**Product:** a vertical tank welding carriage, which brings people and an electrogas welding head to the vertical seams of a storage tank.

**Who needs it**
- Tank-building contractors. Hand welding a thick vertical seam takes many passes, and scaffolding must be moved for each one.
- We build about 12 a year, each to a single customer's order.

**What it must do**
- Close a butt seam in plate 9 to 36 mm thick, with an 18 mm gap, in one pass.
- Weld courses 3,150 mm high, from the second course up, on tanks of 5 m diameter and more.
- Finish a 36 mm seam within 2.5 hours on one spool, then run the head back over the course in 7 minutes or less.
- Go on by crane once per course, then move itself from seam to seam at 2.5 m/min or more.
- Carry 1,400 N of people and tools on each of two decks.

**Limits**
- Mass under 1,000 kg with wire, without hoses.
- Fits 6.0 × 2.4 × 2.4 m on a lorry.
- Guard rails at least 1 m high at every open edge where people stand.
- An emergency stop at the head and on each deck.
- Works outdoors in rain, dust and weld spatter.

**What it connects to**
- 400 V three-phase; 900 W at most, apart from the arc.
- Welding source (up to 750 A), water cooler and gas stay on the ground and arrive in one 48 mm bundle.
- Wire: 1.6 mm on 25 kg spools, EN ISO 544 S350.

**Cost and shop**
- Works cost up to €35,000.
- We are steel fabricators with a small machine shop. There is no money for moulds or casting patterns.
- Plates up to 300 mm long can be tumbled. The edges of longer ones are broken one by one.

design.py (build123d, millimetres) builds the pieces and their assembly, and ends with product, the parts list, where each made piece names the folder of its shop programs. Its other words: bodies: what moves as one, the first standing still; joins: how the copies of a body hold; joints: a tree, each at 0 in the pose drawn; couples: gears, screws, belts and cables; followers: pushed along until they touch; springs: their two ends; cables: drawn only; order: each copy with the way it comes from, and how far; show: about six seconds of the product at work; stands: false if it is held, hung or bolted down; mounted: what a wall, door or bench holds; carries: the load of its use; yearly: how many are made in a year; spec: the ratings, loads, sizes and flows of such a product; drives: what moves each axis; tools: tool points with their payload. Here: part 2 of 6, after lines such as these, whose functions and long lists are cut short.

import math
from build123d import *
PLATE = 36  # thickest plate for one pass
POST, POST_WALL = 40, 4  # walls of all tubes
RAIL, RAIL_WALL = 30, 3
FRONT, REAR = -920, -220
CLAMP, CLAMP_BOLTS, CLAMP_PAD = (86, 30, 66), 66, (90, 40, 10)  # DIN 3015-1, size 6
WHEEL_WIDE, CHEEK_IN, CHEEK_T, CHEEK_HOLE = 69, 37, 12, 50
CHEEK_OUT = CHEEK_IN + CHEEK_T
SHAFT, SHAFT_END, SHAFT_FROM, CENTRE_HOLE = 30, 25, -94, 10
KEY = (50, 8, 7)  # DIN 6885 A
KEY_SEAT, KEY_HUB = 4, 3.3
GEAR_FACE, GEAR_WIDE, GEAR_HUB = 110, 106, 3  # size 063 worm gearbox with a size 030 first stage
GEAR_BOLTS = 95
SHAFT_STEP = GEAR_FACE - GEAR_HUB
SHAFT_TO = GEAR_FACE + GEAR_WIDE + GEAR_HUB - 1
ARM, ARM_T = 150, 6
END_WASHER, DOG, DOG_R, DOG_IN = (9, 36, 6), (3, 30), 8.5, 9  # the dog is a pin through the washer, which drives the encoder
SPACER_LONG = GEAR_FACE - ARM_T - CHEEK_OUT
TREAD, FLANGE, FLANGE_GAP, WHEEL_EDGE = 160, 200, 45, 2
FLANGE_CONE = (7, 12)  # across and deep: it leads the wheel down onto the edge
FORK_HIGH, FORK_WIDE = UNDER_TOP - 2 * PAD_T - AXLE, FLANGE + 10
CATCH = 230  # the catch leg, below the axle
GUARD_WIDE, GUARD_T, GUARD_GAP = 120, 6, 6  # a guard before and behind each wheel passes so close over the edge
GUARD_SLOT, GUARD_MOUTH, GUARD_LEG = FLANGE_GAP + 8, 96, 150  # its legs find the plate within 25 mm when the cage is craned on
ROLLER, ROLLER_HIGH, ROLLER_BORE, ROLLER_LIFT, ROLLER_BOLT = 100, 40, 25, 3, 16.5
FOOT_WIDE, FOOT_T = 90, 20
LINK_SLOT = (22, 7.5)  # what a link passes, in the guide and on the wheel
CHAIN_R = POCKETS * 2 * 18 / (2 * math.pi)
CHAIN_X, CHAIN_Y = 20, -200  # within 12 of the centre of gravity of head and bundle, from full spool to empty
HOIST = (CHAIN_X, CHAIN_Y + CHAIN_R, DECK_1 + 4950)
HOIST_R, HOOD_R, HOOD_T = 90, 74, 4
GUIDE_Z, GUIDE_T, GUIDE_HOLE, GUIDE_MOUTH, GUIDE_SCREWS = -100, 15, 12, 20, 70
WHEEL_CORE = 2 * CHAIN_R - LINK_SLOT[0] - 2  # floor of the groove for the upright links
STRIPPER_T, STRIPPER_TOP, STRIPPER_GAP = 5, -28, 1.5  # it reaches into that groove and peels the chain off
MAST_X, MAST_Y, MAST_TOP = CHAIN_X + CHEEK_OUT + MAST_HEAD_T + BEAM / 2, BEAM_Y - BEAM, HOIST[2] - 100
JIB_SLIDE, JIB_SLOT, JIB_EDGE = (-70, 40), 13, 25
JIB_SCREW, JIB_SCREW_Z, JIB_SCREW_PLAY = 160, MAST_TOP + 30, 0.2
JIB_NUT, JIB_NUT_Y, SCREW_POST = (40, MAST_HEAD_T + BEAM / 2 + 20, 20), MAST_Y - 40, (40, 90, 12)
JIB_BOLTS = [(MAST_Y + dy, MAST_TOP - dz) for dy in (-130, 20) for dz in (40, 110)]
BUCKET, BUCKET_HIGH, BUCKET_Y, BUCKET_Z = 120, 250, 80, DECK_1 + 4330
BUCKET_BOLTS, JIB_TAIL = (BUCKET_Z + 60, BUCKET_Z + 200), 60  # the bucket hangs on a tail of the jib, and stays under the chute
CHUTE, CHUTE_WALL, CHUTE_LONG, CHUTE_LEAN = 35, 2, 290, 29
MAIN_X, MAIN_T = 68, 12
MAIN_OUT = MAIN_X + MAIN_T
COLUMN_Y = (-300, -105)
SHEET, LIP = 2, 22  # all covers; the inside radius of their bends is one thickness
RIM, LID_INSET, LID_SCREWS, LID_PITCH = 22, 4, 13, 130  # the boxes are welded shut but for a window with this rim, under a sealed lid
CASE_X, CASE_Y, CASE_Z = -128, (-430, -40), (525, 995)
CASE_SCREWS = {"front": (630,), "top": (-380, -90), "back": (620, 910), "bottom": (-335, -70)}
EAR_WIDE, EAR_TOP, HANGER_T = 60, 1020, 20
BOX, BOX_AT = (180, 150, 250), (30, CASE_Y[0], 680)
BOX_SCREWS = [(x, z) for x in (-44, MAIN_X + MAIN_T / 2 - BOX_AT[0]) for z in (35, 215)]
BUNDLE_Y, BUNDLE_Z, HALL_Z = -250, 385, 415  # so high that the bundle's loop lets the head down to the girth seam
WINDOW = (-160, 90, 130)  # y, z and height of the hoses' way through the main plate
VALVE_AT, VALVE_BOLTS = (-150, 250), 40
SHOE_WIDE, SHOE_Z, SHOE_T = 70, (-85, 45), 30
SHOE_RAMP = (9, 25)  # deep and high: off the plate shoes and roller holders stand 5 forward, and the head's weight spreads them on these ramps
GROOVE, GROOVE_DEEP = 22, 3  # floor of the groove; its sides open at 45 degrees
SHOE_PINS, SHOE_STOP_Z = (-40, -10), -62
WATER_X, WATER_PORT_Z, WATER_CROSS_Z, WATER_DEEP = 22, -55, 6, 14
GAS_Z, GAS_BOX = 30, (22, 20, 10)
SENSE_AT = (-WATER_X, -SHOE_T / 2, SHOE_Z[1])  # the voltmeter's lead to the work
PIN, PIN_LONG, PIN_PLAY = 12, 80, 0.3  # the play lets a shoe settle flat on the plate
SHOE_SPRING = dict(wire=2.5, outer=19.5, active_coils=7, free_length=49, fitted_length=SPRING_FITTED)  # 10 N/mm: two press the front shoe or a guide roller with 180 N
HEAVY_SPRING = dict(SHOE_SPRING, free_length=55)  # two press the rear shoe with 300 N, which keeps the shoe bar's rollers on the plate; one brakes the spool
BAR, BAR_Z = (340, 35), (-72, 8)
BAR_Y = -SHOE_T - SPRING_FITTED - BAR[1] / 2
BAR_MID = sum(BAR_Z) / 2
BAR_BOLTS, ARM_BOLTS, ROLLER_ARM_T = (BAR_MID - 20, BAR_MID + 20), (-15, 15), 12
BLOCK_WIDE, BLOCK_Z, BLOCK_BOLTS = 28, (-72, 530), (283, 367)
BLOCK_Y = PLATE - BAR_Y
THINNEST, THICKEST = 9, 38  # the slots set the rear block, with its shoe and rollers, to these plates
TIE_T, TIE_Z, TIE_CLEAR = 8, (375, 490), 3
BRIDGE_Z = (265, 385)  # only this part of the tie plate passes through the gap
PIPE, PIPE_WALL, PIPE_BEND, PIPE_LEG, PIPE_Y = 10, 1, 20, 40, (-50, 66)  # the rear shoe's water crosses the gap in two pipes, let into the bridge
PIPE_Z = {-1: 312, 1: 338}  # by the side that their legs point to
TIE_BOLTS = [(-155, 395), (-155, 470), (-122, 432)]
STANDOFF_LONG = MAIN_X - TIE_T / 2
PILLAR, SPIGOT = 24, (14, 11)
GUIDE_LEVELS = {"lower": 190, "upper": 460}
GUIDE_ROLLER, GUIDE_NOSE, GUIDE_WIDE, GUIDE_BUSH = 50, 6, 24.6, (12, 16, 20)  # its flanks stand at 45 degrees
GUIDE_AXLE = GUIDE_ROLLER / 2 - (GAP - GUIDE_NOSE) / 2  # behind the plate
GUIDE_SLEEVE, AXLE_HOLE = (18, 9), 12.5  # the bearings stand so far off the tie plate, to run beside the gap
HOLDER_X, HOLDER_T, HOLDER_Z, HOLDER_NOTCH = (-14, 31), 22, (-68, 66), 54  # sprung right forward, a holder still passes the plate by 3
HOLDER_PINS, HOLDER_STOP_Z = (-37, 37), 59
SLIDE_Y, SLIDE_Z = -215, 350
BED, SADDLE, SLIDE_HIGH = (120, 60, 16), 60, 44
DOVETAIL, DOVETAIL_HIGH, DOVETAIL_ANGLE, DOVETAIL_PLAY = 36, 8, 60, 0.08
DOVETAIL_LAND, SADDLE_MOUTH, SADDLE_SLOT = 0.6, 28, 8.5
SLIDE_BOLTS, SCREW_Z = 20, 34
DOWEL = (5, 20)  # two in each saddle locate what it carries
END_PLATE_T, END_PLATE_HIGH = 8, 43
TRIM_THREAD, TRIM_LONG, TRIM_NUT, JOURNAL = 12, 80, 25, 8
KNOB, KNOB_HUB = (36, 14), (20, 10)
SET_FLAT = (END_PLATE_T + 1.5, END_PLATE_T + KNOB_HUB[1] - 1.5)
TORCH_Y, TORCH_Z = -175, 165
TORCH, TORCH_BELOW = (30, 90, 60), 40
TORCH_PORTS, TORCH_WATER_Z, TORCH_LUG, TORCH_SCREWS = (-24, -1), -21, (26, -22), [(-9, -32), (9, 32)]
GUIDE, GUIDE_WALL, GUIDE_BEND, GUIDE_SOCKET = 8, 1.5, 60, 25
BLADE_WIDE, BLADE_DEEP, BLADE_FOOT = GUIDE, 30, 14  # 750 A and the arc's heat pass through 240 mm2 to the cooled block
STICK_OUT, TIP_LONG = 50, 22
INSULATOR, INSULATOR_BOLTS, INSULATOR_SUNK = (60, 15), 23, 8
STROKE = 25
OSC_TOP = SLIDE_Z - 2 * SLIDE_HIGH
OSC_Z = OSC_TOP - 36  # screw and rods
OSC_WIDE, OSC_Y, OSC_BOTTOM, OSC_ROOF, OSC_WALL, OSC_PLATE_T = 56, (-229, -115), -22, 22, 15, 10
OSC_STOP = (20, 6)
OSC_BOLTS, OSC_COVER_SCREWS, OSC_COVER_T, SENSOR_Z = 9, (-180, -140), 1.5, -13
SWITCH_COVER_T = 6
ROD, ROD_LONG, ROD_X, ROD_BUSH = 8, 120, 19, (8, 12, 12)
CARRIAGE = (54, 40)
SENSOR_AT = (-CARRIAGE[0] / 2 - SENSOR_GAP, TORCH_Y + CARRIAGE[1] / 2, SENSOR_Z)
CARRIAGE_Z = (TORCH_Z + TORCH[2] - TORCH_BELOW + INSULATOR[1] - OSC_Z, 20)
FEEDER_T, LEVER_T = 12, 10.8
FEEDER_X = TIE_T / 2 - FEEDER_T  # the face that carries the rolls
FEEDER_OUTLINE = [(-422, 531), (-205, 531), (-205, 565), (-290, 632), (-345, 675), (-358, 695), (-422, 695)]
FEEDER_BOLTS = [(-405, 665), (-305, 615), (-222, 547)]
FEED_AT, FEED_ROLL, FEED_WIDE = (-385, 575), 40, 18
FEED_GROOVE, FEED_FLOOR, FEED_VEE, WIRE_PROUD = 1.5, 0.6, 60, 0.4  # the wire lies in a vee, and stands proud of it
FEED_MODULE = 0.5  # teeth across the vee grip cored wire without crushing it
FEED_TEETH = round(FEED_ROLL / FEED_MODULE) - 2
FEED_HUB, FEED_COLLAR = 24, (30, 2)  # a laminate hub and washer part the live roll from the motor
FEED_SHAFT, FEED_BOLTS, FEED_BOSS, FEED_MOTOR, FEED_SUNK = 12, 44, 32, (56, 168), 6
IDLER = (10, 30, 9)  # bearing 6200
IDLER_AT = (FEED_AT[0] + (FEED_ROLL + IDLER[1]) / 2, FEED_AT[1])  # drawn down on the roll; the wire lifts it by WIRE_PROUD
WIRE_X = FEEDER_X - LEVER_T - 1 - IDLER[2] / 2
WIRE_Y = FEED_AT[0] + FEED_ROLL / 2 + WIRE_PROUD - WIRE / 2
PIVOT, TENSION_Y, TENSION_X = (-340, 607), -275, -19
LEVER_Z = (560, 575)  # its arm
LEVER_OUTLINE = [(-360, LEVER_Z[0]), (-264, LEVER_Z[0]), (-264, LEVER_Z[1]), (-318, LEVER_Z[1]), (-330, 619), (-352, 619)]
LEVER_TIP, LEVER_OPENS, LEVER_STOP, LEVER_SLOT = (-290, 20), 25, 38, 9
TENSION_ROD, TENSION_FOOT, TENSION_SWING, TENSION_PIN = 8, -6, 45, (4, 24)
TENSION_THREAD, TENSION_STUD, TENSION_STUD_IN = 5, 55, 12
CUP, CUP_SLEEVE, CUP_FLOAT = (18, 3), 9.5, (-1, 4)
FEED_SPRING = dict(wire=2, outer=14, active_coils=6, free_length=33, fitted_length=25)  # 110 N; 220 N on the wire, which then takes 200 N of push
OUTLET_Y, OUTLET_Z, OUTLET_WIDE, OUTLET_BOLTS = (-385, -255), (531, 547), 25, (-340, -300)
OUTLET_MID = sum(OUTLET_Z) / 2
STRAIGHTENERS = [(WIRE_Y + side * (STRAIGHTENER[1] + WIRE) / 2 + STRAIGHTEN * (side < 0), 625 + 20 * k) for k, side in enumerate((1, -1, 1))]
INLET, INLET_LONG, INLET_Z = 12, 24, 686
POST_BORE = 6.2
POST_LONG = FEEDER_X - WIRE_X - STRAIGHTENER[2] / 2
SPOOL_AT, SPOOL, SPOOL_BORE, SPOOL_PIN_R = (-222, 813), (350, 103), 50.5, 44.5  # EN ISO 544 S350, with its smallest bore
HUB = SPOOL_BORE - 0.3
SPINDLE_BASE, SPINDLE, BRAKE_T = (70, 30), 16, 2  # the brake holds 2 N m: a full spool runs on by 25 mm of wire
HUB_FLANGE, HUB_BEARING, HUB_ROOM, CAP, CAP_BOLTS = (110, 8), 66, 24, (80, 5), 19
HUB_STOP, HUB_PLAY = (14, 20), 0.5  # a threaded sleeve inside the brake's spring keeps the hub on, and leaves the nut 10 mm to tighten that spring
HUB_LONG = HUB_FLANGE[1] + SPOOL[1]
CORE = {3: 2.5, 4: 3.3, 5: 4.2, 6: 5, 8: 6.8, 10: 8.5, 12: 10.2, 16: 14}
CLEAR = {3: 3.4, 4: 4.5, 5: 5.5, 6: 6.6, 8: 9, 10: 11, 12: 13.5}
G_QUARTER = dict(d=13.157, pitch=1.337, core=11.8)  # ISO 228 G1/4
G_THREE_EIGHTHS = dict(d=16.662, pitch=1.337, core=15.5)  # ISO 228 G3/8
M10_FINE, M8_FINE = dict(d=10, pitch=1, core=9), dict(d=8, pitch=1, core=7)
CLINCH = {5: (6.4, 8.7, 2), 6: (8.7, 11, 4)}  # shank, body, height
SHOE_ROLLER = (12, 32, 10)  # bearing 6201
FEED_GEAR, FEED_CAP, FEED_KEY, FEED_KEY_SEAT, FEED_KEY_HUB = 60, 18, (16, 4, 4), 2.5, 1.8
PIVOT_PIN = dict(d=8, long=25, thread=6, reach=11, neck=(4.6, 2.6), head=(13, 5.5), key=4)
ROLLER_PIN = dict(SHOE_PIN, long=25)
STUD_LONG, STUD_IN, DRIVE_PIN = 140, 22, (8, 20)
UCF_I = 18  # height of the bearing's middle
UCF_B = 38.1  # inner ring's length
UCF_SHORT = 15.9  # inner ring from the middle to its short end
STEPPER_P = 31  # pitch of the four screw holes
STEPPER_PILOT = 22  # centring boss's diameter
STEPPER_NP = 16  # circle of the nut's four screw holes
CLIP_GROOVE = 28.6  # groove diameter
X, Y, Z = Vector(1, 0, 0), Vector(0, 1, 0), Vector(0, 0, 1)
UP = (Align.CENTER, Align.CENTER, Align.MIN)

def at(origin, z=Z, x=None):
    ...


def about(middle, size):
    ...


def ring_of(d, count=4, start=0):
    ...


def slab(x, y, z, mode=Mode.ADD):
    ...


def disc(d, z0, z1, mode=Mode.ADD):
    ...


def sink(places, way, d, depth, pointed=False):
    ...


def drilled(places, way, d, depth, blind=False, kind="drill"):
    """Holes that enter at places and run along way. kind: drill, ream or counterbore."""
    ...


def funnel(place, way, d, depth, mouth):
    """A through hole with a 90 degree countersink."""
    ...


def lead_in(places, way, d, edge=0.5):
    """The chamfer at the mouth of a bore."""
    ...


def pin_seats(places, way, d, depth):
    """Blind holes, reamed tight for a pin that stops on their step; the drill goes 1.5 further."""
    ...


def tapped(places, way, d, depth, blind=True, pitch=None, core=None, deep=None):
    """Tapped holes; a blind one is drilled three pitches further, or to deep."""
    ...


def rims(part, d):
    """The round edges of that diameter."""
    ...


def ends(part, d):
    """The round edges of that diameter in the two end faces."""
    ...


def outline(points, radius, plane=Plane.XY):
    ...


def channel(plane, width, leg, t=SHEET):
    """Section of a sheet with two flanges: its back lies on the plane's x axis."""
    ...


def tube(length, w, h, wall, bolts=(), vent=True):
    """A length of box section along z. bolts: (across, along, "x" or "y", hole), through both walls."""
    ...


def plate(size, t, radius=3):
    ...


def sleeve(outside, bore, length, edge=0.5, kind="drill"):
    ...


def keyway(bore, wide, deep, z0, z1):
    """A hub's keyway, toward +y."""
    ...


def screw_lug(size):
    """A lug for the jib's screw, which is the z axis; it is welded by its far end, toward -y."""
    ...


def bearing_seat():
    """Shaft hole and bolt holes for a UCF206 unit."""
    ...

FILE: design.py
def make_catch_cheek():
    side = FORK_WIDE / 2
    with BuildPart() as part:
        with BuildSketch() as flat:
            Polygon((-side, -66), (-30, -CATCH), (30, -CATCH), (side, -66), (side, FORK_HIGH), (-side, FORK_HIGH), align=None)
            fillet(flat.vertices().filter_by_position(Axis.Y, -CATCH, 0), 20)
        extrude(amount=CHEEK_T)
        bearing_seat()
        tapped([(0, ARM, CHEEK_T)], -Z, 12, CHEEK_T, blind=False)
    return part.part


def make_wheel_guard():
    """It straddles the plate, across the edges of both cheeks."""
    roof = GUARD_GAP - TREAD / 2
    half = [(GUARD_SLOT / 2, roof), (GUARD_SLOT / 2, -FLANGE / 2), (GUARD_MOUTH / 2, -GUARD_LEG), (GUARD_WIDE / 2, -GUARD_LEG), (GUARD_WIDE / 2, FORK_HIGH)]
    with BuildPart() as part:
        extrude(outline(half + [(-x, y) for x, y in half[::-1]], 3), amount=GUARD_T)
    return part.part


def make_travel_wheel():
    wall, rim, (across, deep) = FLANGE_GAP / 2, FLANGE / 2, FLANGE_CONE
    half = [(TREAD / 2, wall), (rim - deep, wall), (rim, wall + across)]
    with BuildPart() as part:
        disc(FLANGE, *about(0, WHEEL_WIDE))
        disc(SHAFT, *about(0, WHEEL_WIDE), Mode.SUBTRACT)
        chamfer(rims(part, FLANGE), WHEEL_EDGE)
        chamfer(rims(part, SHAFT), 1)
        with BuildSketch(Plane.XZ):
            Polygon(*half, *[(r, -z) for r, z in half[::-1]], align=None)
        revolve(axis=Axis.Z, mode=Mode.SUBTRACT)
        keyway(SHAFT, KEY[1], KEY_HUB, *about(0, WHEEL_WIDE))
    return part.part


def key_seats():
    """Place along the drive shaft, and the shaft's diameter there."""
    return [(0, SHAFT), (GEAR_FACE + GEAR_WIDE / 2, SHAFT_END)]


CLIP_AT, CLIP_SLOT = -CHEEK_OUT - UCF_I + UCF_SHORT - UCF_B, 1.6  # DIN 471, against the outer bearing's collar


def make_drive_shaft():
    with BuildPart() as part:
        disc(SHAFT - 0.02, SHAFT_FROM, SHAFT_STEP)
        disc(SHAFT_END - 0.02, SHAFT_STEP, SHAFT_TO)
        chamfer(ends(part, SHAFT - 0.02) + ends(part, SHAFT_END - 0.02), 1)
        disc(SHAFT, CLIP_AT - CLIP_SLOT, CLIP_AT, Mode.SUBTRACT)
        disc(CLIP_GROOVE, CLIP_AT - CLIP_SLOT, CLIP_AT)
        for z, d in key_seats():
            with BuildSketch(Plane((0, d / 2 - KEY_SEAT, z), x_dir=Z, z_dir=Y)):
                SlotOverall(KEY[0], KEY[1])
            extrude(amount=KEY[2], mode=Mode.SUBTRACT)
        tapped([(0, 0, SHAFT_TO)], -Z, 8, 20)
        with Locations(at((0, 0, SHAFT_TO), -Z)):
            Cone(CENTRE_HOLE / 2, 0, CENTRE_HOLE / 2 / math.tan(math.radians(30)), align=UP, mode=Mode.SUBTRACT)
        pin_seats([(DOG_R, 0, SHAFT_TO)], -Z, DOG[0], DOG_IN)
    return part.part


def make_shaft_sleeve():
    return sleeve(38, SHAFT + 0.2, CHEEK_OUT + UCF_I - UCF_SHORT - WHEEL_WIDE / 2, kind="bore")


def make_end_washer():
    bore, outside, t = END_WASHER
    with BuildPart() as part:
        disc(outside, 0, t)
        disc(bore, 0, t, Mode.SUBTRACT)
        drilled([(DOG_R, 0, t)], -Z, CLEAR[DOG[0]], t)
    return part.part


def make_torque_arm():
    with BuildPart() as part:
        with BuildSketch() as flat:
            Circle(62)
            with Locations((0, ARM)):
                Circle(20)
            Polygon((-59, 17), (59, 17), (19, ARM + 5), (-19, ARM + 5), align=None)
            Circle(CHEEK_HOLE / 2, mode=Mode.SUBTRACT)
            with Locations(*ring_of(GEAR_BOLTS)):
                Circle(CLEAR[8] / 2, mode=Mode.SUBTRACT)
            with Locations((0, ARM)):
                Circle(CLEAR[12] / 2, mode=Mode.SUBTRACT)
        extrude(amount=ARM_T)
    return part.part


def make_drive_spacer():
    return sleeve(28, CLEAR[12], SPACER_LONG)


def make_roller_foot():
    with BuildPart() as part:
        with BuildSketch():
            with Locations((0, REAR - POST / 2)):
                RectangleRounded(FOOT_WIDE, -REAR + POST / 2 - ROLLER / 4, 20, align=(Align.CENTER, Align.MIN))
        extrude(amount=FOOT_T)
        tapped([(0, -ROLLER / 2, FOOT_T)], -Z, 16, FOOT_T, blind=False)
    return part.part


def make_lower_roller():
    with BuildPart() as part:
        disc(ROLLER, 0, ROLLER_HIGH)
        drilled([(0, 0, ROLLER_HIGH)], -Z, ROLLER_BORE, ROLLER_HIGH, kind="bore")
        chamfer(rims(part, ROLLER), 3)
        chamfer(rims(part, ROLLER_BORE), 0.5)
    return part.part


def make_roller_sleeve():
    high = ROLLER_LIFT + ROLLER_HIGH + 0.5
    with BuildPart() as part:
        disc(38, 0, ROLLER_LIFT)
        disc(ROLLER_BORE - 0.2, ROLLER_LIFT, high)
        drilled([(0, 0, high)], -Z, ROLLER_BOLT, high)
        chamfer(ends(part, ROLLER_BORE - 0.2) + ends(part, 38) + ends(part, ROLLER_BOLT), 0.5)
    return part.part


# ======== Hoist housing. z is the shaft, x points to the mast, y up.

def guide_screws():
    return [(x, GUIDE_Z + GUIDE_T / 2) for x in (-GUIDE_SCREWS, GUIDE_SCREWS)]


def jib_bolts():
    return [(y - HOIST[1], z - HOIST[2]) for y, z in JIB_BOLTS]


def make_hoist_cheek():
    with BuildPart() as part:
        with BuildSketch():
            Circle(HOIST_R)
            Rectangle(2 * HOIST_R, 8 - GUIDE_Z, align=(Align.CENTER, Align.MAX))
        extrude(amount=CHEEK_T)
        bearing_seat()
        drilled([(*p, CHEEK_T) for p in guide_screws()], -Z, CLEAR[8], CHEEK_T)
    return part.part


def make_jib():
    """The housing's second cheek, an arm with four slots, and the bucket's tail."""
    (out, inward), (rear, low), top = JIB_SLIDE, jib_bolts()[-1], MAST_TOP - HOIST[2]
    back, under, tail = rear - out + JIB_EDGE, low - JIB_EDGE - 10, about(BUCKET_Y - HOIST[1], JIB_TAIL)
    foot, nut = BUCKET_BOLTS[0] - JIB_TAIL / 2 - HOIST[2], (JIB_NUT_Y + JIB_NUT[2] + 5 - HOIST[1], JIB_SCREW_Z + JIB_EDGE - HOIST[2])
    with BuildPart() as part:
        with BuildSketch() as flat:
            Polygon((-HOIST_R, 0), (-HOIST_R, GUIDE_Z - 8), (-25, -ARM - 25), (tail[0], under - 20), (tail[0], foot), (tail[1], foot), (tail[1], under),
                    (back, under), (back, top), nut, (HOIST_R, 0), align=None)
            fillet(flat.vertices().filter_by_position(Axis.Y, foot, -1), 15)
            Circle(HOIST_R)
            with Locations(*[(x - (out + inward) / 2, y) for x, y in jib_bolts()]):
                SlotOverall(inward - out + 12, JIB_SLOT, mode=Mode.SUBTRACT)
        extrude(amount=CHEEK_T)
        bearing_seat()
        drilled([(*p, CHEEK_T) for p in guide_screws()], -Z, CLEAR[8], CHEEK_T)
        tapped([(0, -ARM, CHEEK_T)], -Z, 12, CHEEK_T, blind=False)
        tapped([(sum(tail) / 2, z - HOIST[2], CHEEK_T) for z in BUCKET_BOLTS], -Z, 8, CHEEK_T, blind=False)
    return part.part


def make_jib_nut():
    with BuildPart() as part:
        add(screw_lug(JIB_NUT))
        tapped([(0, 0, JIB_NUT[2])], -Z, 12, JIB_NUT[2], blind=False)
    return part.part


def make_hoist_hood():
    leg = -GUIDE_Z - GUIDE_T - 0.5
    with BuildPart() as part:
        with BuildSketch():
            Circle(HOOD_R + HOOD_T)
            Rectangle(2 * (HOOD_R + HOOD_T), leg, align=(Align.CENTER, Align.MAX))
            Circle(HOOD_R, mode=Mode.SUBTRACT)
            Rectangle(2 * HOOD_R, leg, align=(Align.CENTER, Align.MAX), mode=Mode.SUBTRACT)
        extrude(amount=CHEEK_IN, both=True)
    return part.part


def make_chain_guide():
    """Its crosses square the links before they meet the wheel."""
    falls = [(x, 0, 0) for x in about(0, 2 * CHAIN_R)]
    with BuildPart() as part:
        add(plate((2 * HOIST_R, 2 * CHEEK_IN), GUIDE_T))
        for fall in falls:
            funnel(fall, Z, GUIDE_HOLE, GUIDE_T, GUIDE_MOUTH)
        with BuildSketch():
            with Locations(*falls):
                for turn in (0, 90):
                    SlotOverall(*LINK_SLOT, rotation=turn)
        extrude(amount=GUIDE_T, mode=Mode.SUBTRACT)
        for side in (-1, 1):
            tapped([(x, side * CHEEK_IN, GUIDE_T / 2) for x, _ in guide_screws()], -side * Y, 8, 15)
    return part.part


def make_chain_stripper():
    foot = GUIDE_Z + GUIDE_T
    with BuildPart() as part:
        with BuildSketch():
            with Locations((0, foot)):
                Rectangle(WHEEL_CORE, STRIPPER_TOP - foot, align=(Align.CENTER, Align.MIN))
            Circle(WHEEL_CORE / 2 + STRIPPER_GAP, mode=Mode.SUBTRACT)
        extrude(amount=STRIPPER_T / 2, both=True)
    return part.part


def make_chain_chute():
    with BuildPart() as part:
        disc(CHUTE, -CHUTE, CHUTE_LONG)
        disc(CHUTE - 2 * CHUTE_WALL, -CHUTE, CHUTE_LONG, Mode.SUBTRACT)
        split(bisect_by=Plane((0, 0, 0), z_dir=(-math.sin(math.radians(CHUTE_LEAN)), 0, math.cos(math.radians(CHUTE_LEAN)))))
    return part.part


def make_chain_bucket():
    with BuildPart() as part:
        add(tube(BUCKET_HIGH, BUCKET, BUCKET, RAIL_WALL, vent=False))
        for side, d in ((1, CLEAR[8]), (-1, 16)):  # the far wall lets screw and key through
            drilled([(side * BUCKET / 2, 0, z - BUCKET_Z) for z in BUCKET_BOLTS], -side * X, d, RAIL_WALL)
    return part.part


def make_bucket_floor():
    with BuildPart() as part:
        add(plate((BUCKET - RAIL_WALL, BUCKET - RAIL_WALL), RAIL_WALL))
        sink([(0, 0, 0)], Z, 8, RAIL_WALL)  # drain
    return part.part


# ======== Head: frame, shoes and guide rollers. Upright plates are drawn in y and z.

def case_screws(side):
    """Heads of the screws that hold the spool case on the main plate's edges, and the way that they face."""
    x = MAIN_X + MAIN_T / 2
    way, point = {"front": (-Y, lambda v: (x, CASE_Y[0], v)), "back": (Y, lambda v: (x, CASE_Y[1], v)),
                  "top": (Z, lambda v: (x, v, CASE_Z[1])), "bottom": (-Z, lambda v: (x, v, CASE_Z[0]))}[side]
    return [Vector(point(v)) for v in CASE_SCREWS[side]], way


def box_screws():
    return [Vector(BOX_AT) + Vector(x, 0, z) for x, z in BOX_SCREWS]


def make_main_plate():
    (y0, y1), (z0, z1) = (CASE_Y[0] + SHEET, CASE_Y[1] - SHEET), (CASE_Z[0] + SHEET, CASE_Z[1] - SHEET)
    (c0, c1), (e0, e1) = COLUMN_Y, about(CHAIN_Y, EAR_WIDE)
    face = lambda points: [(MAIN_X, y, z) for y, z in points]
    with BuildPart() as part:
        with BuildSketch(Plane.YZ.offset(MAIN_X)) as flat:
            Polygon((y0, z0), (c0, z0), (c0, 60), (-190, BAR_Z[0]), (c1, BAR_Z[0]), (c1, z0), (y1, z0), (y1, z1), (e1, z1), (e1, EAR_TOP), (e0, EAR_TOP), (e0, z1), (y0, z1), align=None)
            fillet([v for v in flat.vertices() if v.X in (y0, y1) or v.Y < 100 and v.X < c1], 6)
            with Locations(FEED_AT):
                Circle(FEED_MOTOR[0] / 2 + 2, mode=Mode.SUBTRACT)
            with Locations(WINDOW[:2]):
                SlotOverall(WINDOW[2], 56, rotation=90, mode=Mode.SUBTRACT)
            with Locations(SPOOL_AT):
                Circle(CLEAR[12] / 2, mode=Mode.SUBTRACT)
        extrude(amount=MAIN_T)
        drilled(face([(SLIDE_Y + dy, SLIDE_Z - BED[2] / 2) for dy in (-SLIDE_BOLTS, SLIDE_BOLTS)]), X, CLEAR[6], MAIN_T)
        drilled(face(TIE_BOLTS + FEEDER_BOLTS), X, SPIGOT[0], MAIN_T)
        tapped(face([(y, z) for y in about(BUNDLE_Y, CLAMP_BOLTS) for z in (BUNDLE_Z, HALL_Z)]), X, 6, MAIN_T, blind=False)
        tapped(face([(y, VALVE_AT[1]) for y in about(VALVE_AT[0], VALVE_BOLTS)]), X, 5, MAIN_T, blind=False)
        tapped([(MAIN_X + MAIN_T / 2, c1, z) for z in BAR_BOLTS], -Y, 8, 17)
        for side in CASE_SCREWS:
            heads, way = case_screws(side)
            heads += box_screws()[2:] if side == "front" else []
            tapped([p - way * SHEET for p in heads], -way, 5, 10)
    return part.part


def make_head_hanger():
    with BuildPart() as part:
        with BuildSketch() as flat:
            Polygon((-25, -25), (MAIN_X - CHAIN_X, -25), (MAIN_X - CHAIN_X, 25), (-25, 25), align=None)
            fillet(flat.vertices().group_by(Axis.X)[0], 20)
        extrude(amount=HANGER_T)
        tapped([(0, 0, HANGER_T)], -Z, 12, HANGER_T, blind=False)
    return part.part


def ramp(face, foot):
    """What is cut from the foot of a face that is lowered over the plate's edge."""
    with BuildSketch(Plane.YZ) as section:
        Polygon((face, foot), (face, foot + SHOE_RAMP[1]), (face - SHOE_RAMP[0], foot), align=None)
    return section.sketch


def shoe(gas):
    """A copper shoe: its face is y = 0, its back toward -y."""
    half, (z0, z1), back = SHOE_WIDE / 2, SHOE_Z, -SHOE_T
    with BuildPart() as part:
        with BuildSketch(Plane.XY.offset(z0)):
            Polygon((-half, back), (half, back), (half, 0), (GROOVE / 2 + GROOVE_DEEP, 0), (GROOVE / 2, -GROOVE_DEEP),
                    (-GROOVE / 2, -GROOVE_DEEP), (-GROOVE / 2 - GROOVE_DEEP, 0), (-half, 0), align=None)
        extrude(amount=z1 - z0)
        chamfer(part.edges().filter_by(Axis.Y).filter_by(lambda e: e.length > SHOE_T - 1), 2)
        extrude(ramp(0, z0), amount=half, both=True, mode=Mode.SUBTRACT)
        water = back + WATER_DEEP
        tapped([(x, water, z0) for x in (-WATER_X, WATER_X)], Z, depth=10, deep=WATER_CROSS_Z - z0 + 6, **M10_FINE)
        tapped([(half, water, WATER_CROSS_Z)], -X, depth=20, deep=half + WATER_X, **M10_FINE)
        tapped([(x, back, WATER_PORT_Z) for x in (-WATER_X, WATER_X)], Y, depth=10, deep=WATER_DEEP, **G_THREE_EIGHTHS)
        tapped([(0, back, z) for z in SHOE_PINS], Y, 10, 18, deep=21)
        if gas:
            with BuildSketch(Plane((0, 0, GAS_Z), x_dir=X, z_dir=-Y)):
                RectangleRounded(*GAS_BOX[:2], 5.5)
            extrude(amount=GAS_BOX[2], mode=Mode.SUBTRACT)
            tapped([(0, back, GAS_Z)], Y, depth=10, deep=SHOE_T - GAS_BOX[2] + 1, **G_QUARTER)
            tapped([SENSE_AT], -Z, 5, 12)
    return part.part


def make_front_shoe():
    return shoe(True)


def make_rear_shoe():
    return shoe(False)


def shoe_guides(pins=SHOE_PINS, stop=SHOE_STOP_Z):
    """Bores for the two pins and the stop screw of a shoe or a roller's holder, through a bar that is centred on y = 0 with the plate toward +y."""
    drilled([(0, -BAR[1] / 2, z) for z in pins], Y, PIN + PIN_PLAY, BAR[1])
    drilled([(0, -BAR[1] / 2, stop)], Y, CLEAR[8], 20, blind=True)
    tapped([(0, BAR[1] / 2, stop)], -Y, 8, BAR[1] - 20, blind=False)


def make_shoe_bar():
    with BuildPart() as part:
        slab(about(0, BAR[0]), about(0, BAR[1]), BAR_Z)
        shoe_guides()
        drilled([(x, -BAR[1] / 2, WATER_PORT_Z) for x in (-WATER_X, WATER_X)], Y, 22, BAR[1])  # the hoses pass here
        drilled([(MAIN_X + MAIN_T / 2, -BAR[1] / 2, z) for z in BAR_BOLTS], Y, CLEAR[8], BAR[1])
        for side in (-1, 1):
            tapped([(side * BAR[0] / 2, 0, BAR_MID + dz) for dz in ARM_BOLTS], -side * X, 8, 17)
    return part.part


def make_roller_arm():
    """x runs from the bar's middle to the plate."""
    reach, nose, heel = -BAR_Y - SHOE_ROLLER[1] / 2, 13, ARM_BOLTS[1] + 14
    with BuildPart() as part:
        with BuildSketch() as flat:
            Polygon((-BAR[1] / 2, -heel), (BAR[1] / 2, -heel), (reach, -nose), (reach, nose), (BAR[1] / 2, heel), (-BAR[1] / 2, heel), align=None)
            fillet(flat.vertices().filter_by_position(Axis.X, -50, 50), 6)
            with Locations((reach, 0)):
                Circle(nose)
        extrude(amount=ROLLER_ARM_T)
        drilled([(0, y, ROLLER_ARM_T) for y in ARM_BOLTS], -Z, CLEAR[8], ROLLER_ARM_T)
        tapped([(reach, 0, ROLLER_ARM_T)], -Z, 12, ROLLER_ARM_T, blind=False)
    return part.part


BLOCK_SEAT = (BRIDGE_Z[0] - 0.3, BRIDGE_Z[1] + 0.3)


def make_rear_block():
    """Drawn like the shoe bar, with its shoe toward +y."""
    with BuildPart() as part:
        slab(about(0, BLOCK_WIDE), about(0, BAR[1]), BLOCK_Z)
        slab((-TIE_T / 2, BLOCK_WIDE), about(0, BAR[1]), BLOCK_SEAT, Mode.SUBTRACT)
        shoe_guides()
        for level in GUIDE_LEVELS.values():
            shoe_guides([level + z for z in HOLDER_PINS], level + HOLDER_STOP_Z)
        drilled([(-TIE_T / 2, 0, z) for z in BLOCK_BOLTS], -X, CLEAR[10], (BLOCK_WIDE - TIE_T) / 2)
    return part.part


def make_tie_plate():
    (z0, z1), (b0, b1), axle = TIE_Z, BRIDGE_Z, -SHOE_ROLLER[1] / 2
    face, back, chin = -TIE_CLEAR, BLOCK_Y + BAR[1] / 2 + THICKEST - PLATE, GUIDE_LEVELS["lower"] - 13
    with BuildPart() as part:
        with BuildSketch(Plane.YZ) as flat:
            Polygon((-175, z0), (-110, z0), (axle - 14, chin + 23), (axle - 14, chin), (face, chin), (face, b0), (back, b0), (back, b1), (face, b1), (face, z1), (-175, z1), align=None)
            fillet(flat.vertices(), 8)
            with Locations(*TIE_BOLTS):
                Circle(CLEAR[10] / 2, mode=Mode.SUBTRACT)
            with Locations(*[(axle, z) for z in GUIDE_LEVELS.values()]):
                Circle(AXLE_HOLE / 2, mode=Mode.SUBTRACT)
            with Locations(*[(BLOCK_Y - PLATE + (THINNEST + THICKEST) / 2, z) for z in BLOCK_BOLTS]):
                SlotCenterToCenter(THICKEST - THINNEST, CLEAR[10], mode=Mode.SUBTRACT)
            with Locations(*[(sum(PIPE_Y) / 2, z) for z in PIPE_Z.values()]):
                SlotCenterToCenter(PIPE_Y[1] - PIPE_Y[0] - PIPE, PIPE + 0.2, mode=Mode.SUBTRACT)
        extrude(amount=TIE_T / 2, both=True)
    return part.part


def make_water_pipe():
    """Its back runs along y, and its legs point to +x."""
    half = (PIPE_Y[1] - PIPE_Y[0]) / 2
    with BuildPart() as part:
        with BuildLine() as path:
            FilletPolyline((PIPE_LEG, -half), (0, -half), (0, half), (PIPE_LEG, half), radius=PIPE_BEND)
        with BuildSketch(Plane((PIPE_LEG, -half, 0), z_dir=-X)):
            Circle(PIPE / 2)
            Circle(PIPE / 2 - PIPE_WALL, mode=Mode.SUBTRACT)
        sweep(path=path.line)
    return part.part


def make_head_spacer():
    """Its spigot stands in the main plate."""
    top = STANDOFF_LONG + SPIGOT[1]
    with BuildPart() as part:
        disc(PILLAR, 0, STANDOFF_LONG)
        disc(SPIGOT[0] - 0.1, STANDOFF_LONG, top)
        chamfer(ends(part, PILLAR) + ends(part, SPIGOT[0] - 0.1), 0.5)
        tapped([(0, 0, 0)], Z, 10, 18)
        tapped([(0, 0, top)], -Z, 10, 25)
    return part.part


def make_guide_roller():
    with BuildPart() as part:
        disc(GUIDE_ROLLER, *about(0, GUIDE_WIDE))
        chamfer(rims(part, GUIDE_ROLLER), (GUIDE_WIDE - GUIDE_NOSE) / 2)
        drilled([(0, 0, GUIDE_WIDE / 2)], -Z, GUIDE_BUSH[1], GUIDE_WIDE, kind="ream")
        chamfer(ends(part, GUIDE_BUSH[1]), 0.5)
    return part.part


HOLDER_FACE = ROLLER_PIN["long"] / 2


def make_roller_holder():
    """Drawn like a shoe: the plate's face is y = 0."""
    thick = (-SHOE_T, HOLDER_T - SHOE_T)
    with BuildPart() as part:
        slab(HOLDER_X, thick, HOLDER_Z)
        slab((HOLDER_X[0], HOLDER_FACE), thick, about(0, HOLDER_NOTCH), Mode.SUBTRACT)
        extrude(ramp(thick[1], HOLDER_Z[0]), amount=HOLDER_X[1], both=True, mode=Mode.SUBTRACT)
        tapped([(0, -SHOE_T, z) for z in HOLDER_PINS], Y, 10, HOLDER_T, blind=False)
        tapped([(HOLDER_FACE, -GUIDE_AXLE, 0)], X, 10, HOLDER_X[1] - HOLDER_FACE, blind=False)
    return part.part


def make_guide_sleeve():
    return sleeve(GUIDE_SLEEVE[0], AXLE_HOLE, GUIDE_SLEEVE[1])


def coil(spring):
    with BuildPart() as part:
        disc(spring["outer"], 0, spring["fitted_length"])
        disc(spring["outer"] - 2 * spring["wire"], 0, spring["fitted_length"], Mode.SUBTRACT)
    return part.part


def make_shoe_spring():
    return coil(SHOE_SPRING)


def make_heavy_spring():
    return coil(HEAVY_SPRING)


def make_feed_spring():
    return coil(FEED_SPRING)


# ======== Trim slides. x is the travel, with the knob at +x; z rises from the bed's back.

def dovetail(wide, z0, z1, top):
    """Section of a dovetail that is wide across at the height top."""
    half = lambda z: wide / 2 - (top - z) / math.tan(math.radians(DOVETAIL_ANGLE))
    with BuildSketch(Plane.YZ) as section:
        Polygon((-half(z0), z0), (half(z0), z0), (half(z1), z1), (-half(z1), z1), align=None)
    return section.sketch


def make_slide_bed():
    top = BED[2] + DOVETAIL_HIGH
    with BuildPart() as part:
        Box(*BED, align=UP)
        extrude(dovetail(DOVETAIL - DOVETAIL_PLAY, BED[2], top, top), amount=BED[0] / 2, both=True)
        slab(about(0, BED[0]), (DOVETAIL / 2 - DOVETAIL_LAND, BED[1]), (BED[2] + 1, top), Mode.SUBTRACT)  # lands in place of sharp edges
        slab(about(0, BED[0]), (-BED[1], DOVETAIL_LAND - DOVETAIL / 2), (BED[2] + 1, top), Mode.SUBTRACT)
        seats = [(x, 0, top) for x in (-SLIDE_BOLTS, SLIDE_BOLTS)]
        drilled(seats, -Z, CLEAR[6], top)
        drilled(seats, -Z, 11, DOVETAIL_HIGH, kind="counterbore")
        drilled([(x, -SLIDE_BOLTS, BED[2]) for x in (-SLIDE_BOLTS, SLIDE_BOLTS)], -Z, DOWEL[0] + 0.03, BED[2], kind="ream")
        for side in (-1, 1):
            tapped([(side * BED[0] / 2, y, BED[2] / 2) for y in (-SLIDE_BOLTS, SLIDE_BOLTS)], -side * X, 6, 14)
    return part.part


def saddle_dowels():
    return [Vector(-SLIDE_BOLTS, y, SLIDE_HIGH) for y in (-SLIDE_BOLTS, SLIDE_BOLTS)]

def make_saddle():
    top = BED[2] + DOVETAIL_HIGH
    with BuildPart() as part:
        slab(about(0, SADDLE), about(0, BED[1]), (BED[2], SLIDE_HIGH))
        extrude(dovetail(DOVETAIL, BED[2], BED[2] + SADDLE_SLOT, top), amount=SADDLE / 2, both=True, mode=Mode.SUBTRACT)
        slab(about(0, SADDLE), about(0, SADDLE_MOUTH), (BED[2], top), Mode.SUBTRACT)  # lands
        drilled([(-SADDLE / 2, 0, SCREW_Z)], X, TRIM_THREAD + 0.5, SADDLE - TRIM_NUT, blind=True)
        tapped([(SADDLE / 2, 0, SCREW_Z)], -X, TRIM_THREAD, TRIM_NUT, blind=False)
        tapped([(0, y, SLIDE_HIGH) for y in (-SLIDE_BOLTS, SLIDE_BOLTS)], -Z, 6, 11)
        pin_seats(saddle_dowels(), -Z, DOWEL[0], DOWEL[1] / 2)
    return part.part


def make_end_plate():
    with BuildPart() as part:
        with BuildSketch(Plane.YZ):
            RectangleRounded(BED[1], END_PLATE_HIGH, 3, align=(Align.CENTER, Align.MIN))
        extrude(amount=END_PLATE_T)
        drilled([(0, y, BED[2] / 2) for y in (-SLIDE_BOLTS, SLIDE_BOLTS)], X, CLEAR[6], END_PLATE_T)
        drilled([(0, 0, SCREW_Z)], X, JOURNAL, END_PLATE_T, kind="ream")
    return part.part


def make_trim_screw():
    """The shoulder is z = 0; the thread lies below it, the journal above."""
    top = END_PLATE_T + KNOB_HUB[1] + KNOB[1] - 2
    with BuildPart() as part:
        disc(TRIM_THREAD, -TRIM_LONG, 0)
        disc(JOURNAL - 0.04, 0, top)
        chamfer(ends(part, TRIM_THREAD), 1.2)
        chamfer(ends(part, JOURNAL - 0.04), 0.5)
        slab((JOURNAL / 2 - 1, JOURNAL), about(0, JOURNAL), SET_FLAT, Mode.SUBTRACT)  # flat for the set screw
    return part.part


def make_trim_knob():
    high = KNOB_HUB[1] + KNOB[1]
    with BuildPart() as part:
        disc(KNOB_HUB[0], 0, KNOB_HUB[1])
        disc(KNOB[0], KNOB_HUB[1], high)  # knurled
        drilled([(0, 0, 0)], Z, JOURNAL, high, kind="ream")
        chamfer(rims(part, KNOB[0]), 1.5)
        chamfer(ends(part, KNOB_HUB[0]) + ends(part, JOURNAL), 0.5)
        tapped([(KNOB_HUB[0] / 2, 0, KNOB_HUB[1] / 2)], -X, 5, KNOB_HUB[0] / 2 - 2, blind=False)
    return part.part


# ======== Oscillator and torch. The oscillator's pieces have the screw's axis at z = 0.

OSC_HIGH = OSC_TOP - OSC_Z
OSC_BOLT_Z = (OSC_ROOF + OSC_HIGH) / 2


def make_oscillator_body():
    y0, y1 = OSC_Y
    with BuildPart() as part:
        slab(about(0, OSC_WIDE), OSC_Y, (OSC_BOTTOM, OSC_HIGH))
        slab(about(0, OSC_WIDE), (y0, y1 - OSC_WALL), (OSC_BOTTOM, OSC_ROOF), Mode.SUBTRACT)
        slab(about(0, OSC_STOP[0]), (y0, TORCH_Y - CARRIAGE[1] / 2 - STROKE), (OSC_ROOF - OSC_STOP[1], OSC_ROOF))  # stop
        seats = [(x, SLIDE_Y, OSC_ROOF) for x in (-SLIDE_BOLTS, SLIDE_BOLTS)]
        drilled(seats, Z, CLEAR[6], OSC_HIGH - OSC_ROOF)
        drilled(seats, Z, 11, 7, kind="counterbore")
        drilled([(x, y1, 0) for x in (-ROD_X, ROD_X)], -Y, ROD - 0.03, OSC_WALL, kind="ream")
        lead_in([(x, y1, 0) for x in (-ROD_X, ROD_X)], -Y, ROD)
        drilled([(x, SLIDE_Y + SLIDE_BOLTS, OSC_ROOF) for x in (-SLIDE_BOLTS, SLIDE_BOLTS)], Z, DOWEL[0] + 0.03, OSC_HIGH - OSC_ROOF, kind="ream")
        tapped([(x, y0, OSC_BOLT_Z) for x in (-OSC_BOLTS, OSC_BOLTS)], Y, 5, 12)
        for side in (-1, 1):
            tapped([(side * OSC_WIDE / 2, y, OSC_BOLT_Z) for y in OSC_COVER_SCREWS], -side * X, 4, 8)
    return part.part


def stepper_screws():
    return [(x, z) for x in about(0, STEPPER_P) for z in about(0, STEPPER_P)]


def make_motor_plate():
    with BuildPart() as part:
        slab(about(0, OSC_WIDE), (-OSC_PLATE_T, 0), (OSC_BOTTOM, OSC_HIGH))
        drilled([(0, -OSC_PLATE_T, 0)], Y, STEPPER_PILOT, OSC_PLATE_T, kind="ream")
        drilled([(x, -OSC_PLATE_T, 0) for x in (-ROD_X, ROD_X)], Y, ROD + 0.03, OSC_PLATE_T, kind="ream")
        lead_in([(x, 0, 0) for x in (-ROD_X, ROD_X)], -Y, ROD)
        drilled([(x, -OSC_PLATE_T, z) for x, z in stepper_screws()], Y, CLEAR[3], OSC_PLATE_T)
        drilled([(x, -OSC_PLATE_T, OSC_BOLT_Z) for x in (-OSC_BOLTS, OSC_BOLTS)], Y, CLEAR[5], OSC_PLATE_T)
    return part.part


def make_carriage():
    front = -CARRIAGE[1] / 2
    with BuildPart() as part:
        slab(about(0, CARRIAGE[0]), about(0, CARRIAGE[1]), CARRIAGE_Z)
        drilled([(x, front, 0) for x in (-ROD_X, ROD_X)], Y, ROD_BUSH[1], CARRIAGE[1], kind="ream")
        for side in (-1, 1):
            lead_in([(x, side * front, 0) for x in (-ROD_X, ROD_X)], side * Y, ROD_BUSH[1])
        drilled([(0, front, 0)], Y, 10.5, CARRIAGE[1])
        tapped([(0, front, z) for z in about(0, STEPPER_NP)], Y, 3, 8)
        tapped([(x, 0, CARRIAGE_Z[0]) for x in (-INSULATOR_BOLTS, INSULATOR_BOLTS)], Z, 5, 12)
    return part.part


def side_cover(t):
    with BuildPart() as part:
        with BuildSketch(Plane.YZ):
            with Locations((OSC_Y[0] - OSC_PLATE_T, OSC_BOTTOM)):
                RectangleRounded(OSC_Y[1] - OSC_Y[0] + OSC_PLATE_T, OSC_HIGH - OSC_BOTTOM - 1, 2, align=Align.MIN)
        extrude(amount=t)
    return part.part


def make_oscillator_cover():
    with BuildPart() as part:
        add(side_cover(OSC_COVER_T))
        sink([(0, y, OSC_BOLT_Z) for y in OSC_COVER_SCREWS], X, CLEAR[4], OSC_COVER_T)
    return part.part


def make_switch_cover():
    with BuildPart() as part:
        add(side_cover(SWITCH_COVER_T))
        drilled([(0, y, OSC_BOLT_Z) for y in OSC_COVER_SCREWS], X, CLEAR[4], SWITCH_COVER_T)
        tapped([(0, *SENSOR_AT[1:])], X, depth=SWITCH_COVER_T, blind=False, **M8_FINE)
    return part.part


def make_insulator():
    with BuildPart() as part:
        add(plate((INSULATOR[0], TORCH[1]), INSULATOR[1], 4))
        seats = [(*p, INSULATOR[1]) for p in TORCH_SCREWS]
        drilled(seats + [(x, 0, INSULATOR[1]) for x in (-INSULATOR_BOLTS, INSULATOR_BOLTS)], -Z, CLEAR[5], INSULATOR[1])
        drilled(seats, -Z, 10, INSULATOR_SUNK, kind="counterbore")
        drilled([(x, 0, 0) for x in (-INSULATOR_BOLTS, INSULATOR_BOLTS)], Z, 10, INSULATOR_SUNK, kind="counterbore")
    return part.part


def make_torch_block():
    """The wire runs along y through the origin."""
    rear, front = about(0, TORCH[1])
    top = TORCH[2] - TORCH_BELOW
    with BuildPart() as part:
        slab(about(0, TORCH[0]), (rear, front), (-TORCH_BELOW, top))
        drilled([(0, front, 0)], -Y, GUIDE + 0.1, GUIDE_SOCKET, kind="counterbore")
        tapped([(0, rear, 0)], Y, depth=10, deep=20, **M10_FINE)
        drilled([(0, rear + 20, 0)], Y, CORE[6], TORCH[1] - GUIDE_SOCKET - 20)
        tapped([(0, y, -TORCH_BELOW) for y in TORCH_PORTS], Z, depth=10, deep=TORCH_BELOW + TORCH_WATER_Z + 5, **G_QUARTER)
        tapped([(0, rear, TORCH_WATER_Z)], Y, depth=10, deep=TORCH_PORTS[1] - rear, **M10_FINE)
        drilled([(TORCH[0] / 2, *TORCH_LUG)], -X, CLEAR[12], TORCH[0])
        tapped([(*p, top) for p in TORCH_SCREWS], -Z, 5, 19.5)
    return part.part


GUIDE_START = TORCH_Y + TORCH[1] / 2 - GUIDE_SOCKET
GUIDE_RUN = PLATE / 2 - GUIDE_BEND - GUIDE_START
GUIDE_DROP = TORCH_Z - GUIDE_BEND - STICK_OUT - TIP_LONG - BLADE_FOOT
TIP_THREAD = 8


def make_wire_guide():
    end = (0, GUIDE_RUN + GUIDE_BEND, -GUIDE_BEND - GUIDE_DROP)
    with BuildPart() as part:
        with BuildLine(Plane.YZ) as path:
            FilletPolyline((0, 0), (end[1], 0), end[1:], radius=GUIDE_BEND)
        with BuildSketch(Plane.XZ):
            Circle(GUIDE / 2)
            Circle(GUIDE / 2 - GUIDE_WALL, mode=Mode.SUBTRACT)
        sweep(path=path.line)
    return part.part


def blade_outline(with_guide=False):
    """The blade's flank; or that of blade and wire guide together."""
    wire, knee, under = GUIDE_RUN + GUIDE_BEND, -GUIDE_BEND - GUIDE_DROP, GUIDE / 2
    sole, deep, back = knee - BLADE_FOOT, under + BLADE_DEEP, -under if with_guide else under
    with BuildSketch(Plane.YZ) as flat:
        Polygon((GUIDE_SOCKET, -deep), (wire - deep, -deep), (wire - deep, knee), (wire - 10, sole), (wire + 7, sole), (wire + 7, knee),
                (wire - back, knee), (wire - back, -back), (GUIDE_SOCKET, -back), align=None)
        for inside in (back, deep):
            fillet(flat.vertices().sort_by_distance((wire - inside, -inside))[0], GUIDE_BEND - inside)
    return flat.sketch


def make_guide_blade():
    """It lies under the wire guide, drawn about the same origin, and its foot takes the contact tip."""
    with BuildPart() as part:
        extrude(blade_outline(), amount=BLADE_WIDE / 2, both=True)
        tapped([(0, GUIDE_RUN + GUIDE_BEND, -GUIDE_BEND - GUIDE_DROP - BLADE_FOOT)], Z, 6, BLADE_FOOT, blind=False)
    return part.part


# ======== Wire feeder and spool hub. The feeder's pieces have the face of its plate at x = 0.

def feed_motor_screws():
    return [(FEED_AT[0] + y, FEED_AT[1] + z) for y, z in ring_of(FEED_BOLTS, 4, 45)]


def lever_stop():
    """The pin that the open lever's arm comes up against."""
    return xyz(Vector(PIVOT) + Vector(LEVER_STOP, LEVER_Z[1] - PIVOT[1] + DOWEL[0] / 2).rotate(Axis.Z, LEVER_OPENS))[:2]


def make_feeder_plate():
    face = lambda points: [(0, y, z) for y, z in points]
    with BuildPart() as part:
        extrude(outline(FEEDER_OUTLINE, 8, Plane.YZ), amount=FEEDER_T, dir=X)
        drilled(face([FEED_AT]), X, FEED_BOSS, FEEDER_T, kind="bore")
        drilled(face(FEEDER_BOLTS), X, CLEAR[10], FEEDER_T)
        drilled(face(STRAIGHTENERS), X, CLEAR[6], FEEDER_T)
        drilled(face(feed_motor_screws() + [(y, OUTLET_MID) for y in OUTLET_BOLTS] + [(WIRE_Y, INLET_Z)]), X, CLEAR[5], FEEDER_T)
        drilled(face(feed_motor_screws()), X, 9, FEED_SUNK, kind="counterbore")
        drilled(face([PIVOT]), X, PIVOT_PIN["d"], FEEDER_T, kind="ream")
        drilled(face([lever_stop()]), X, DOWEL[0] - 0.03, FEEDER_T, kind="ream")
    return part.part


def rod_slot(wide, y0, y1, z):
    with BuildSketch(Plane.XY.offset(z)) as slot:
        with Locations((TENSION_X - FEEDER_X, (y0 + y1) / 2)):
            SlotOverall(y1 - y0, wide, rotation=90)
    return slot.sketch


def lever_slot():
    """Open at the lever's tip; the closed rod lies against its end."""
    return rod_slot(LEVER_SLOT, TENSION_Y - TENSION_ROD / 2, LEVER_OUTLINE[1][0] + 2 * LEVER_SLOT, LEVER_Z[0])


def outlet_slot():
    """The rod hinges in it, and when swung away lies on its end."""
    swing = math.radians(TENSION_SWING)
    reach = (OUTLET_Z[1] - OUTLET_MID) * math.tan(swing) + TENSION_ROD / 2 / math.cos(swing)
    return rod_slot(TENSION_ROD + 0.4, TENSION_Y - TENSION_ROD, TENSION_Y + reach, OUTLET_Z[0])


def make_feed_lever():
    with BuildPart() as part:
        extrude(outline(LEVER_OUTLINE, 6, Plane.YZ), amount=LEVER_TIP[1], dir=-X)
        slab((-LEVER_TIP[1], -LEVER_T), (FEED_AT[0], LEVER_TIP[0]), CASE_Z, Mode.SUBTRACT)
        drilled([(-LEVER_T, *PIVOT)], X, 8, LEVER_T, kind="ream")
        tapped([(-LEVER_T, *IDLER_AT)], X, IDLER[0], LEVER_T, blind=False)
        extrude(lever_slot(), amount=LEVER_Z[1] - LEVER_Z[0], mode=Mode.SUBTRACT)
    return part.part


def make_outlet_bar():
    high = OUTLET_Z[1] - OUTLET_Z[0]
    with BuildPart() as part:
        slab((-OUTLET_WIDE, 0), OUTLET_Y, OUTLET_Z)
        tapped([(WIRE_X - FEEDER_X, WIRE_Y, OUTLET_Z[0])], Z, depth=9.6, deep=11.5, **M10_FINE)
        drilled([(WIRE_X - FEEDER_X, WIRE_Y, OUTLET_Z[1])], -Z, 2.5, 6)
        extrude(outlet_slot(), amount=high, mode=Mode.SUBTRACT)
        drilled([(0, TENSION_Y, OUTLET_MID)], -X, TENSION_PIN[0] - 0.03, OUTLET_WIDE, kind="ream")
        tapped([(0, y, OUTLET_MID) for y in OUTLET_BOLTS], -X, 5, 10)
    return part.part


TENSION_SHOULDER = LEVER_Z[1] - OUTLET_MID + CUP_FLOAT[0]


def make_tension_rod():
    """It hinges about x, and carries a stud. Its end keeps the cup, and with it the spring's setting, while it is off the lever."""
    with BuildPart() as part:
        disc(TENSION_ROD, TENSION_FOOT, TENSION_SHOULDER)
        chamfer(ends(part, TENSION_ROD), 0.4)
        tapped([(0, 0, TENSION_SHOULDER)], -Z, TENSION_THREAD, TENSION_STUD_IN + 2)
        drilled([(TENSION_ROD / 2, 0, 0)], -X, TENSION_PIN[0] + 0.1, TENSION_ROD)
    return part.part


def make_spring_cup():
    high = CUP[1] + FEED_SPRING["fitted_length"] - CUP_FLOAT[1]
    with BuildPart() as part:
        disc(CUP[0], 0, CUP[1])
        disc(CUP_SLEEVE, CUP[1], high)
        drilled([(0, 0, high)], -Z, TENSION_THREAD + 0.2, high)
        chamfer(ends(part, CUP[0]), 1.5)
        chamfer(ends(part, CUP_SLEEVE), 0.5)
    return part.part


def make_feed_roll():
    rim, mouth = FEED_ROLL / 2, FEED_FLOOR + 2 * FEED_GROOVE * math.tan(math.radians(FEED_VEE / 2))
    root, lean = rim - 2.25 * FEED_MODULE, math.tan(math.radians(20))
    gap = lambda r: math.pi * FEED_MODULE / 4 + (r - rim + FEED_MODULE) * lean
    with BuildPart() as part:
        disc(FEED_ROLL, *about(0, FEED_WIDE))
        with BuildSketch(Plane.XZ):
            Polygon((rim, -mouth / 2), (rim, mouth / 2), (rim - FEED_GROOVE, FEED_FLOOR / 2), (rim - FEED_GROOVE, -FEED_FLOOR / 2), align=None)
        revolve(axis=Axis.Z, mode=Mode.SUBTRACT)
        disc(FEED_HUB, *about(0, FEED_WIDE), Mode.SUBTRACT)
        chamfer(ends(part, FEED_ROLL) + ends(part, FEED_HUB), 0.5)
        with BuildSketch():
            with PolarLocations(0, FEED_TEETH, 180 / FEED_TEETH):
                Polygon(*[(r, side * gap(r)) for r, side in ((root, -1), (rim + 1, -1), (rim + 1, 1), (root, 1))], align=None)
        extrude(amount=FEED_WIDE / 2, both=True, mode=Mode.SUBTRACT)
        keyway(FEED_HUB, FEED_KEY[1], FEED_KEY_HUB, *about(0, FEED_WIDE))
    return part.part


HUB_KEY_SEAT, HUB_KEYWAY = (0, FEED_KEY_SEAT - FEED_HUB / 2, 0), FEED_SHAFT / 2 + FEED_KEY[2] - FEED_KEY_SEAT


def make_feed_hub():
    """Keyed to the shaft on one side and to the roll on the other."""
    foot, top = -FEED_WIDE / 2 - FEED_COLLAR[1], FEED_WIDE / 2 - 0.2
    with BuildPart() as part:
        disc(FEED_COLLAR[0], foot, -FEED_WIDE / 2)
        disc(FEED_HUB - 0.04, -FEED_WIDE / 2, top)
        drilled([(0, 0, top)], -Z, FEED_SHAFT, top - foot, kind="ream")
        chamfer(ends(part, FEED_HUB - 0.04) + ends(part, FEED_SHAFT), 0.5)
        with BuildSketch(Plane.XY.offset(foot)):
            SlotCenterPoint((0, HUB_KEYWAY / 2), (0, HUB_KEYWAY), FEED_KEY[1])  # a milled keyway ends round
        extrude(amount=top - foot, mode=Mode.SUBTRACT)
        with BuildSketch(Plane(HUB_KEY_SEAT, x_dir=Z, z_dir=-Y)):
            SlotOverall(*FEED_KEY[:2])
        extrude(amount=FEED_KEY[2], mode=Mode.SUBTRACT)
    return part.part


def make_hub_washer():
    with BuildPart() as part:
        disc(FEED_COLLAR[0], 0, FEED_COLLAR[1])
        disc(CLEAR[5], 0, FEED_COLLAR[1], Mode.SUBTRACT)
    return part.part


def make_inlet_guide():
    """It gathers the wire from the spool's width onto the straightener."""
    with BuildPart() as part:
        slab((-INLET_LONG, 0), about(0, INLET), about(0, INLET))
        funnel((WIRE_X - FEEDER_X, 0, INLET / 2), -Z, 3, INLET, 8)
        tapped([(0, 0, 0)], -X, 5, 9.5)
    return part.part


def make_straightener_post():
    return sleeve(9.8, POST_BORE, POST_LONG, 0.3)


def make_spool_spindle():
    tip = SPINDLE_BASE[1] + BRAKE_T + HUB_BEARING - 1
    with BuildPart() as part:
        disc(SPINDLE_BASE[0], 0, SPINDLE_BASE[1])
        disc(SPINDLE - 0.15, SPINDLE_BASE[1], tip)
        chamfer(ends(part, SPINDLE_BASE[0]) + ends(part, SPINDLE - 0.15), 1)
        tapped([(0, 0, 0)], Z, 12, 21)
        tapped([(0, 0, tip)], -Z, 10, 22.5)
    return part.part


def make_brake_washer():
    with BuildPart() as part:
        disc(SPINDLE_BASE[0], 0, BRAKE_T)
        disc(SPINDLE + 0.5, 0, BRAKE_T, Mode.SUBTRACT)
    return part.part


def make_spool_hub():
    with BuildPart() as part:
        disc(HUB_FLANGE[0], 0, HUB_FLANGE[1])
        disc(HUB, 0, HUB_LONG)
        drilled([(0, 0, HUB_LONG)], -Z, SPINDLE, HUB_LONG, kind="ream")
        drilled([(0, 0, HUB_LONG)], -Z, HUB_ROOM, HUB_LONG - HUB_BEARING, kind="counterbore")
        chamfer(ends(part, HUB_FLANGE[0]) + ends(part, HUB), 1)
        drilled([(SPOOL_PIN_R, 0, HUB_FLANGE[1])], -Z, DRIVE_PIN[0] - 0.1, HUB_FLANGE[1])
        tapped([(0, y, HUB_LONG) for y in (-CAP_BOLTS, CAP_BOLTS)], -Z, 5, 13)
    return part.part


def make_hub_stop():
    with BuildPart() as part:
        disc(HUB_STOP[0], 0, HUB_STOP[1])
        tapped([(0, 0, HUB_STOP[1])], -Z, 10, HUB_STOP[1], blind=False)
    return part.part


def make_spool_cap():
    with BuildPart() as part:
        disc(CAP[0], 0, CAP[1])
        sink([(0, 0, 0)], Z, HUB_ROOM - 2, CAP[1])
        sink([(0, y, 0) for y in (-CAP_BOLTS, CAP_BOLTS)], Z, CLEAR[5], CAP[1])
    return part.part


# ======== Covers and boxes

def case_half(front):
    """Half of the band round the spool: front and top, or back and bottom."""
    (y0, y1), (z0, z1) = CASE_Y, CASE_Z
    with BuildPart() as part:
        with BuildSketch(Plane.YZ.offset(CASE_X)):
            with Locations((y0, z1) if front else (y1, z0)):
                corner = (Align.MIN, Align.MAX) if front else (Align.MAX, Align.MIN)
                RectangleRounded(2 * (y1 - y0), 2 * (z1 - z0), 2 * SHEET, align=corner)
                Rectangle(y1 - y0 - (0 if front else SHEET + 0.5), z1 - z0 - (0 if front else SHEET + 0.5), align=corner, mode=Mode.INTERSECT)
            with Locations((y0 + SHEET, z1 - SHEET) if front else (y1 - SHEET, z0 + SHEET)):
                RectangleRounded(2 * (y1 - y0), 2 * (z1 - z0), SHEET, align=corner, mode=Mode.SUBTRACT)
        extrude(amount=MAIN_OUT - CASE_X)
        for side in ("front", "top") if front else ("back", "bottom"):
            heads, way = case_screws(side)
            sink(heads, -way, CLEAR[5], SHEET)
        if front:
            slab((MAIN_X - 0.5, MAIN_OUT), about(CHAIN_Y, EAR_WIDE + 1), (z1 - SHEET, z1), Mode.SUBTRACT)
            sink(box_screws()[:2], Y, CLINCH[5][0], SHEET)
            sink(box_screws()[2:], Y, CLEAR[5], SHEET)
        else:
            slab((MAIN_X - 0.5, MAIN_OUT), (COLUMN_Y[0] - 0.5, COLUMN_Y[1] + 0.5), (z0, z0 + SHEET), Mode.SUBTRACT)
            sink([(WIRE_X, WIRE_Y, z0)], Z, 30, SHEET)  # the live conduit keeps clear of the sheet
    return part.part


def make_case_front():
    return case_half(True)


def make_case_rear():
    return case_half(False)


def make_case_door():
    """Its outer face is x = 0, about the case's middle."""
    wide, high = (b - a + 4 * SHEET for a, b in (CASE_Y, CASE_Z))
    with BuildPart() as part:
        extrude(channel(Plane((0, 0, 0), x_dir=-Y, z_dir=Z), wide, LIP), amount=high / 2 - 2 * SHEET - 1, both=True)
        extrude(channel(Plane((0, 0, 0), x_dir=Z, z_dir=Y), high, LIP), amount=wide / 2 - 2 * SHEET - 1, both=True)
        sink([(0, SPOOL_AT[0] - sum(CASE_Y) / 2, SPOOL_AT[1] - sum(CASE_Z) / 2)], X, CLEAR[10], SHEET)
    return part.part


def lid_screws(size):
    """x and z of the screws round a box's window."""
    spans = [side - 2 * LID_SCREWS for side in size[::2]]
    across, up = (math.ceil(span / LID_PITCH) for span in spans)
    return [(spans[0] * (i / across - 0.5), LID_SCREWS + spans[1] * k / up) for i in range(across + 1) for k in range(up + 1) if i in (0, across) or k in (0, up)]


def chassis(size):
    """Back, floor and roof of a box, welded all round into its front and sides. The back is y = 0, the floor z = 0."""
    wide, deep, high = size
    with BuildPart() as part:
        extrude(channel(Plane((0, 0, high / 2), x_dir=Z, z_dir=X), high, deep - SHEET), amount=wide / 2 - SHEET, both=True)
        fillet(part.edges().filter_by(Axis.Z).group_by(Axis.Y)[0], SHEET)
    return part.part


def front_and_sides(size):
    wide, deep, high = size
    with BuildPart() as part:
        extrude(channel(Plane((0, -deep, 0), x_dir=X, z_dir=Z), wide, deep), amount=high)
    return part.part


def inset(size, by, radius, y):
    """The outline of a box's front, drawn in by so much."""
    with BuildSketch(Plane.XZ.offset(-y)) as flat:
        with Locations((0, size[2] / 2)):
            RectangleRounded(size[0] - 2 * by, size[2] - 2 * by, radius)
    return flat.sketch
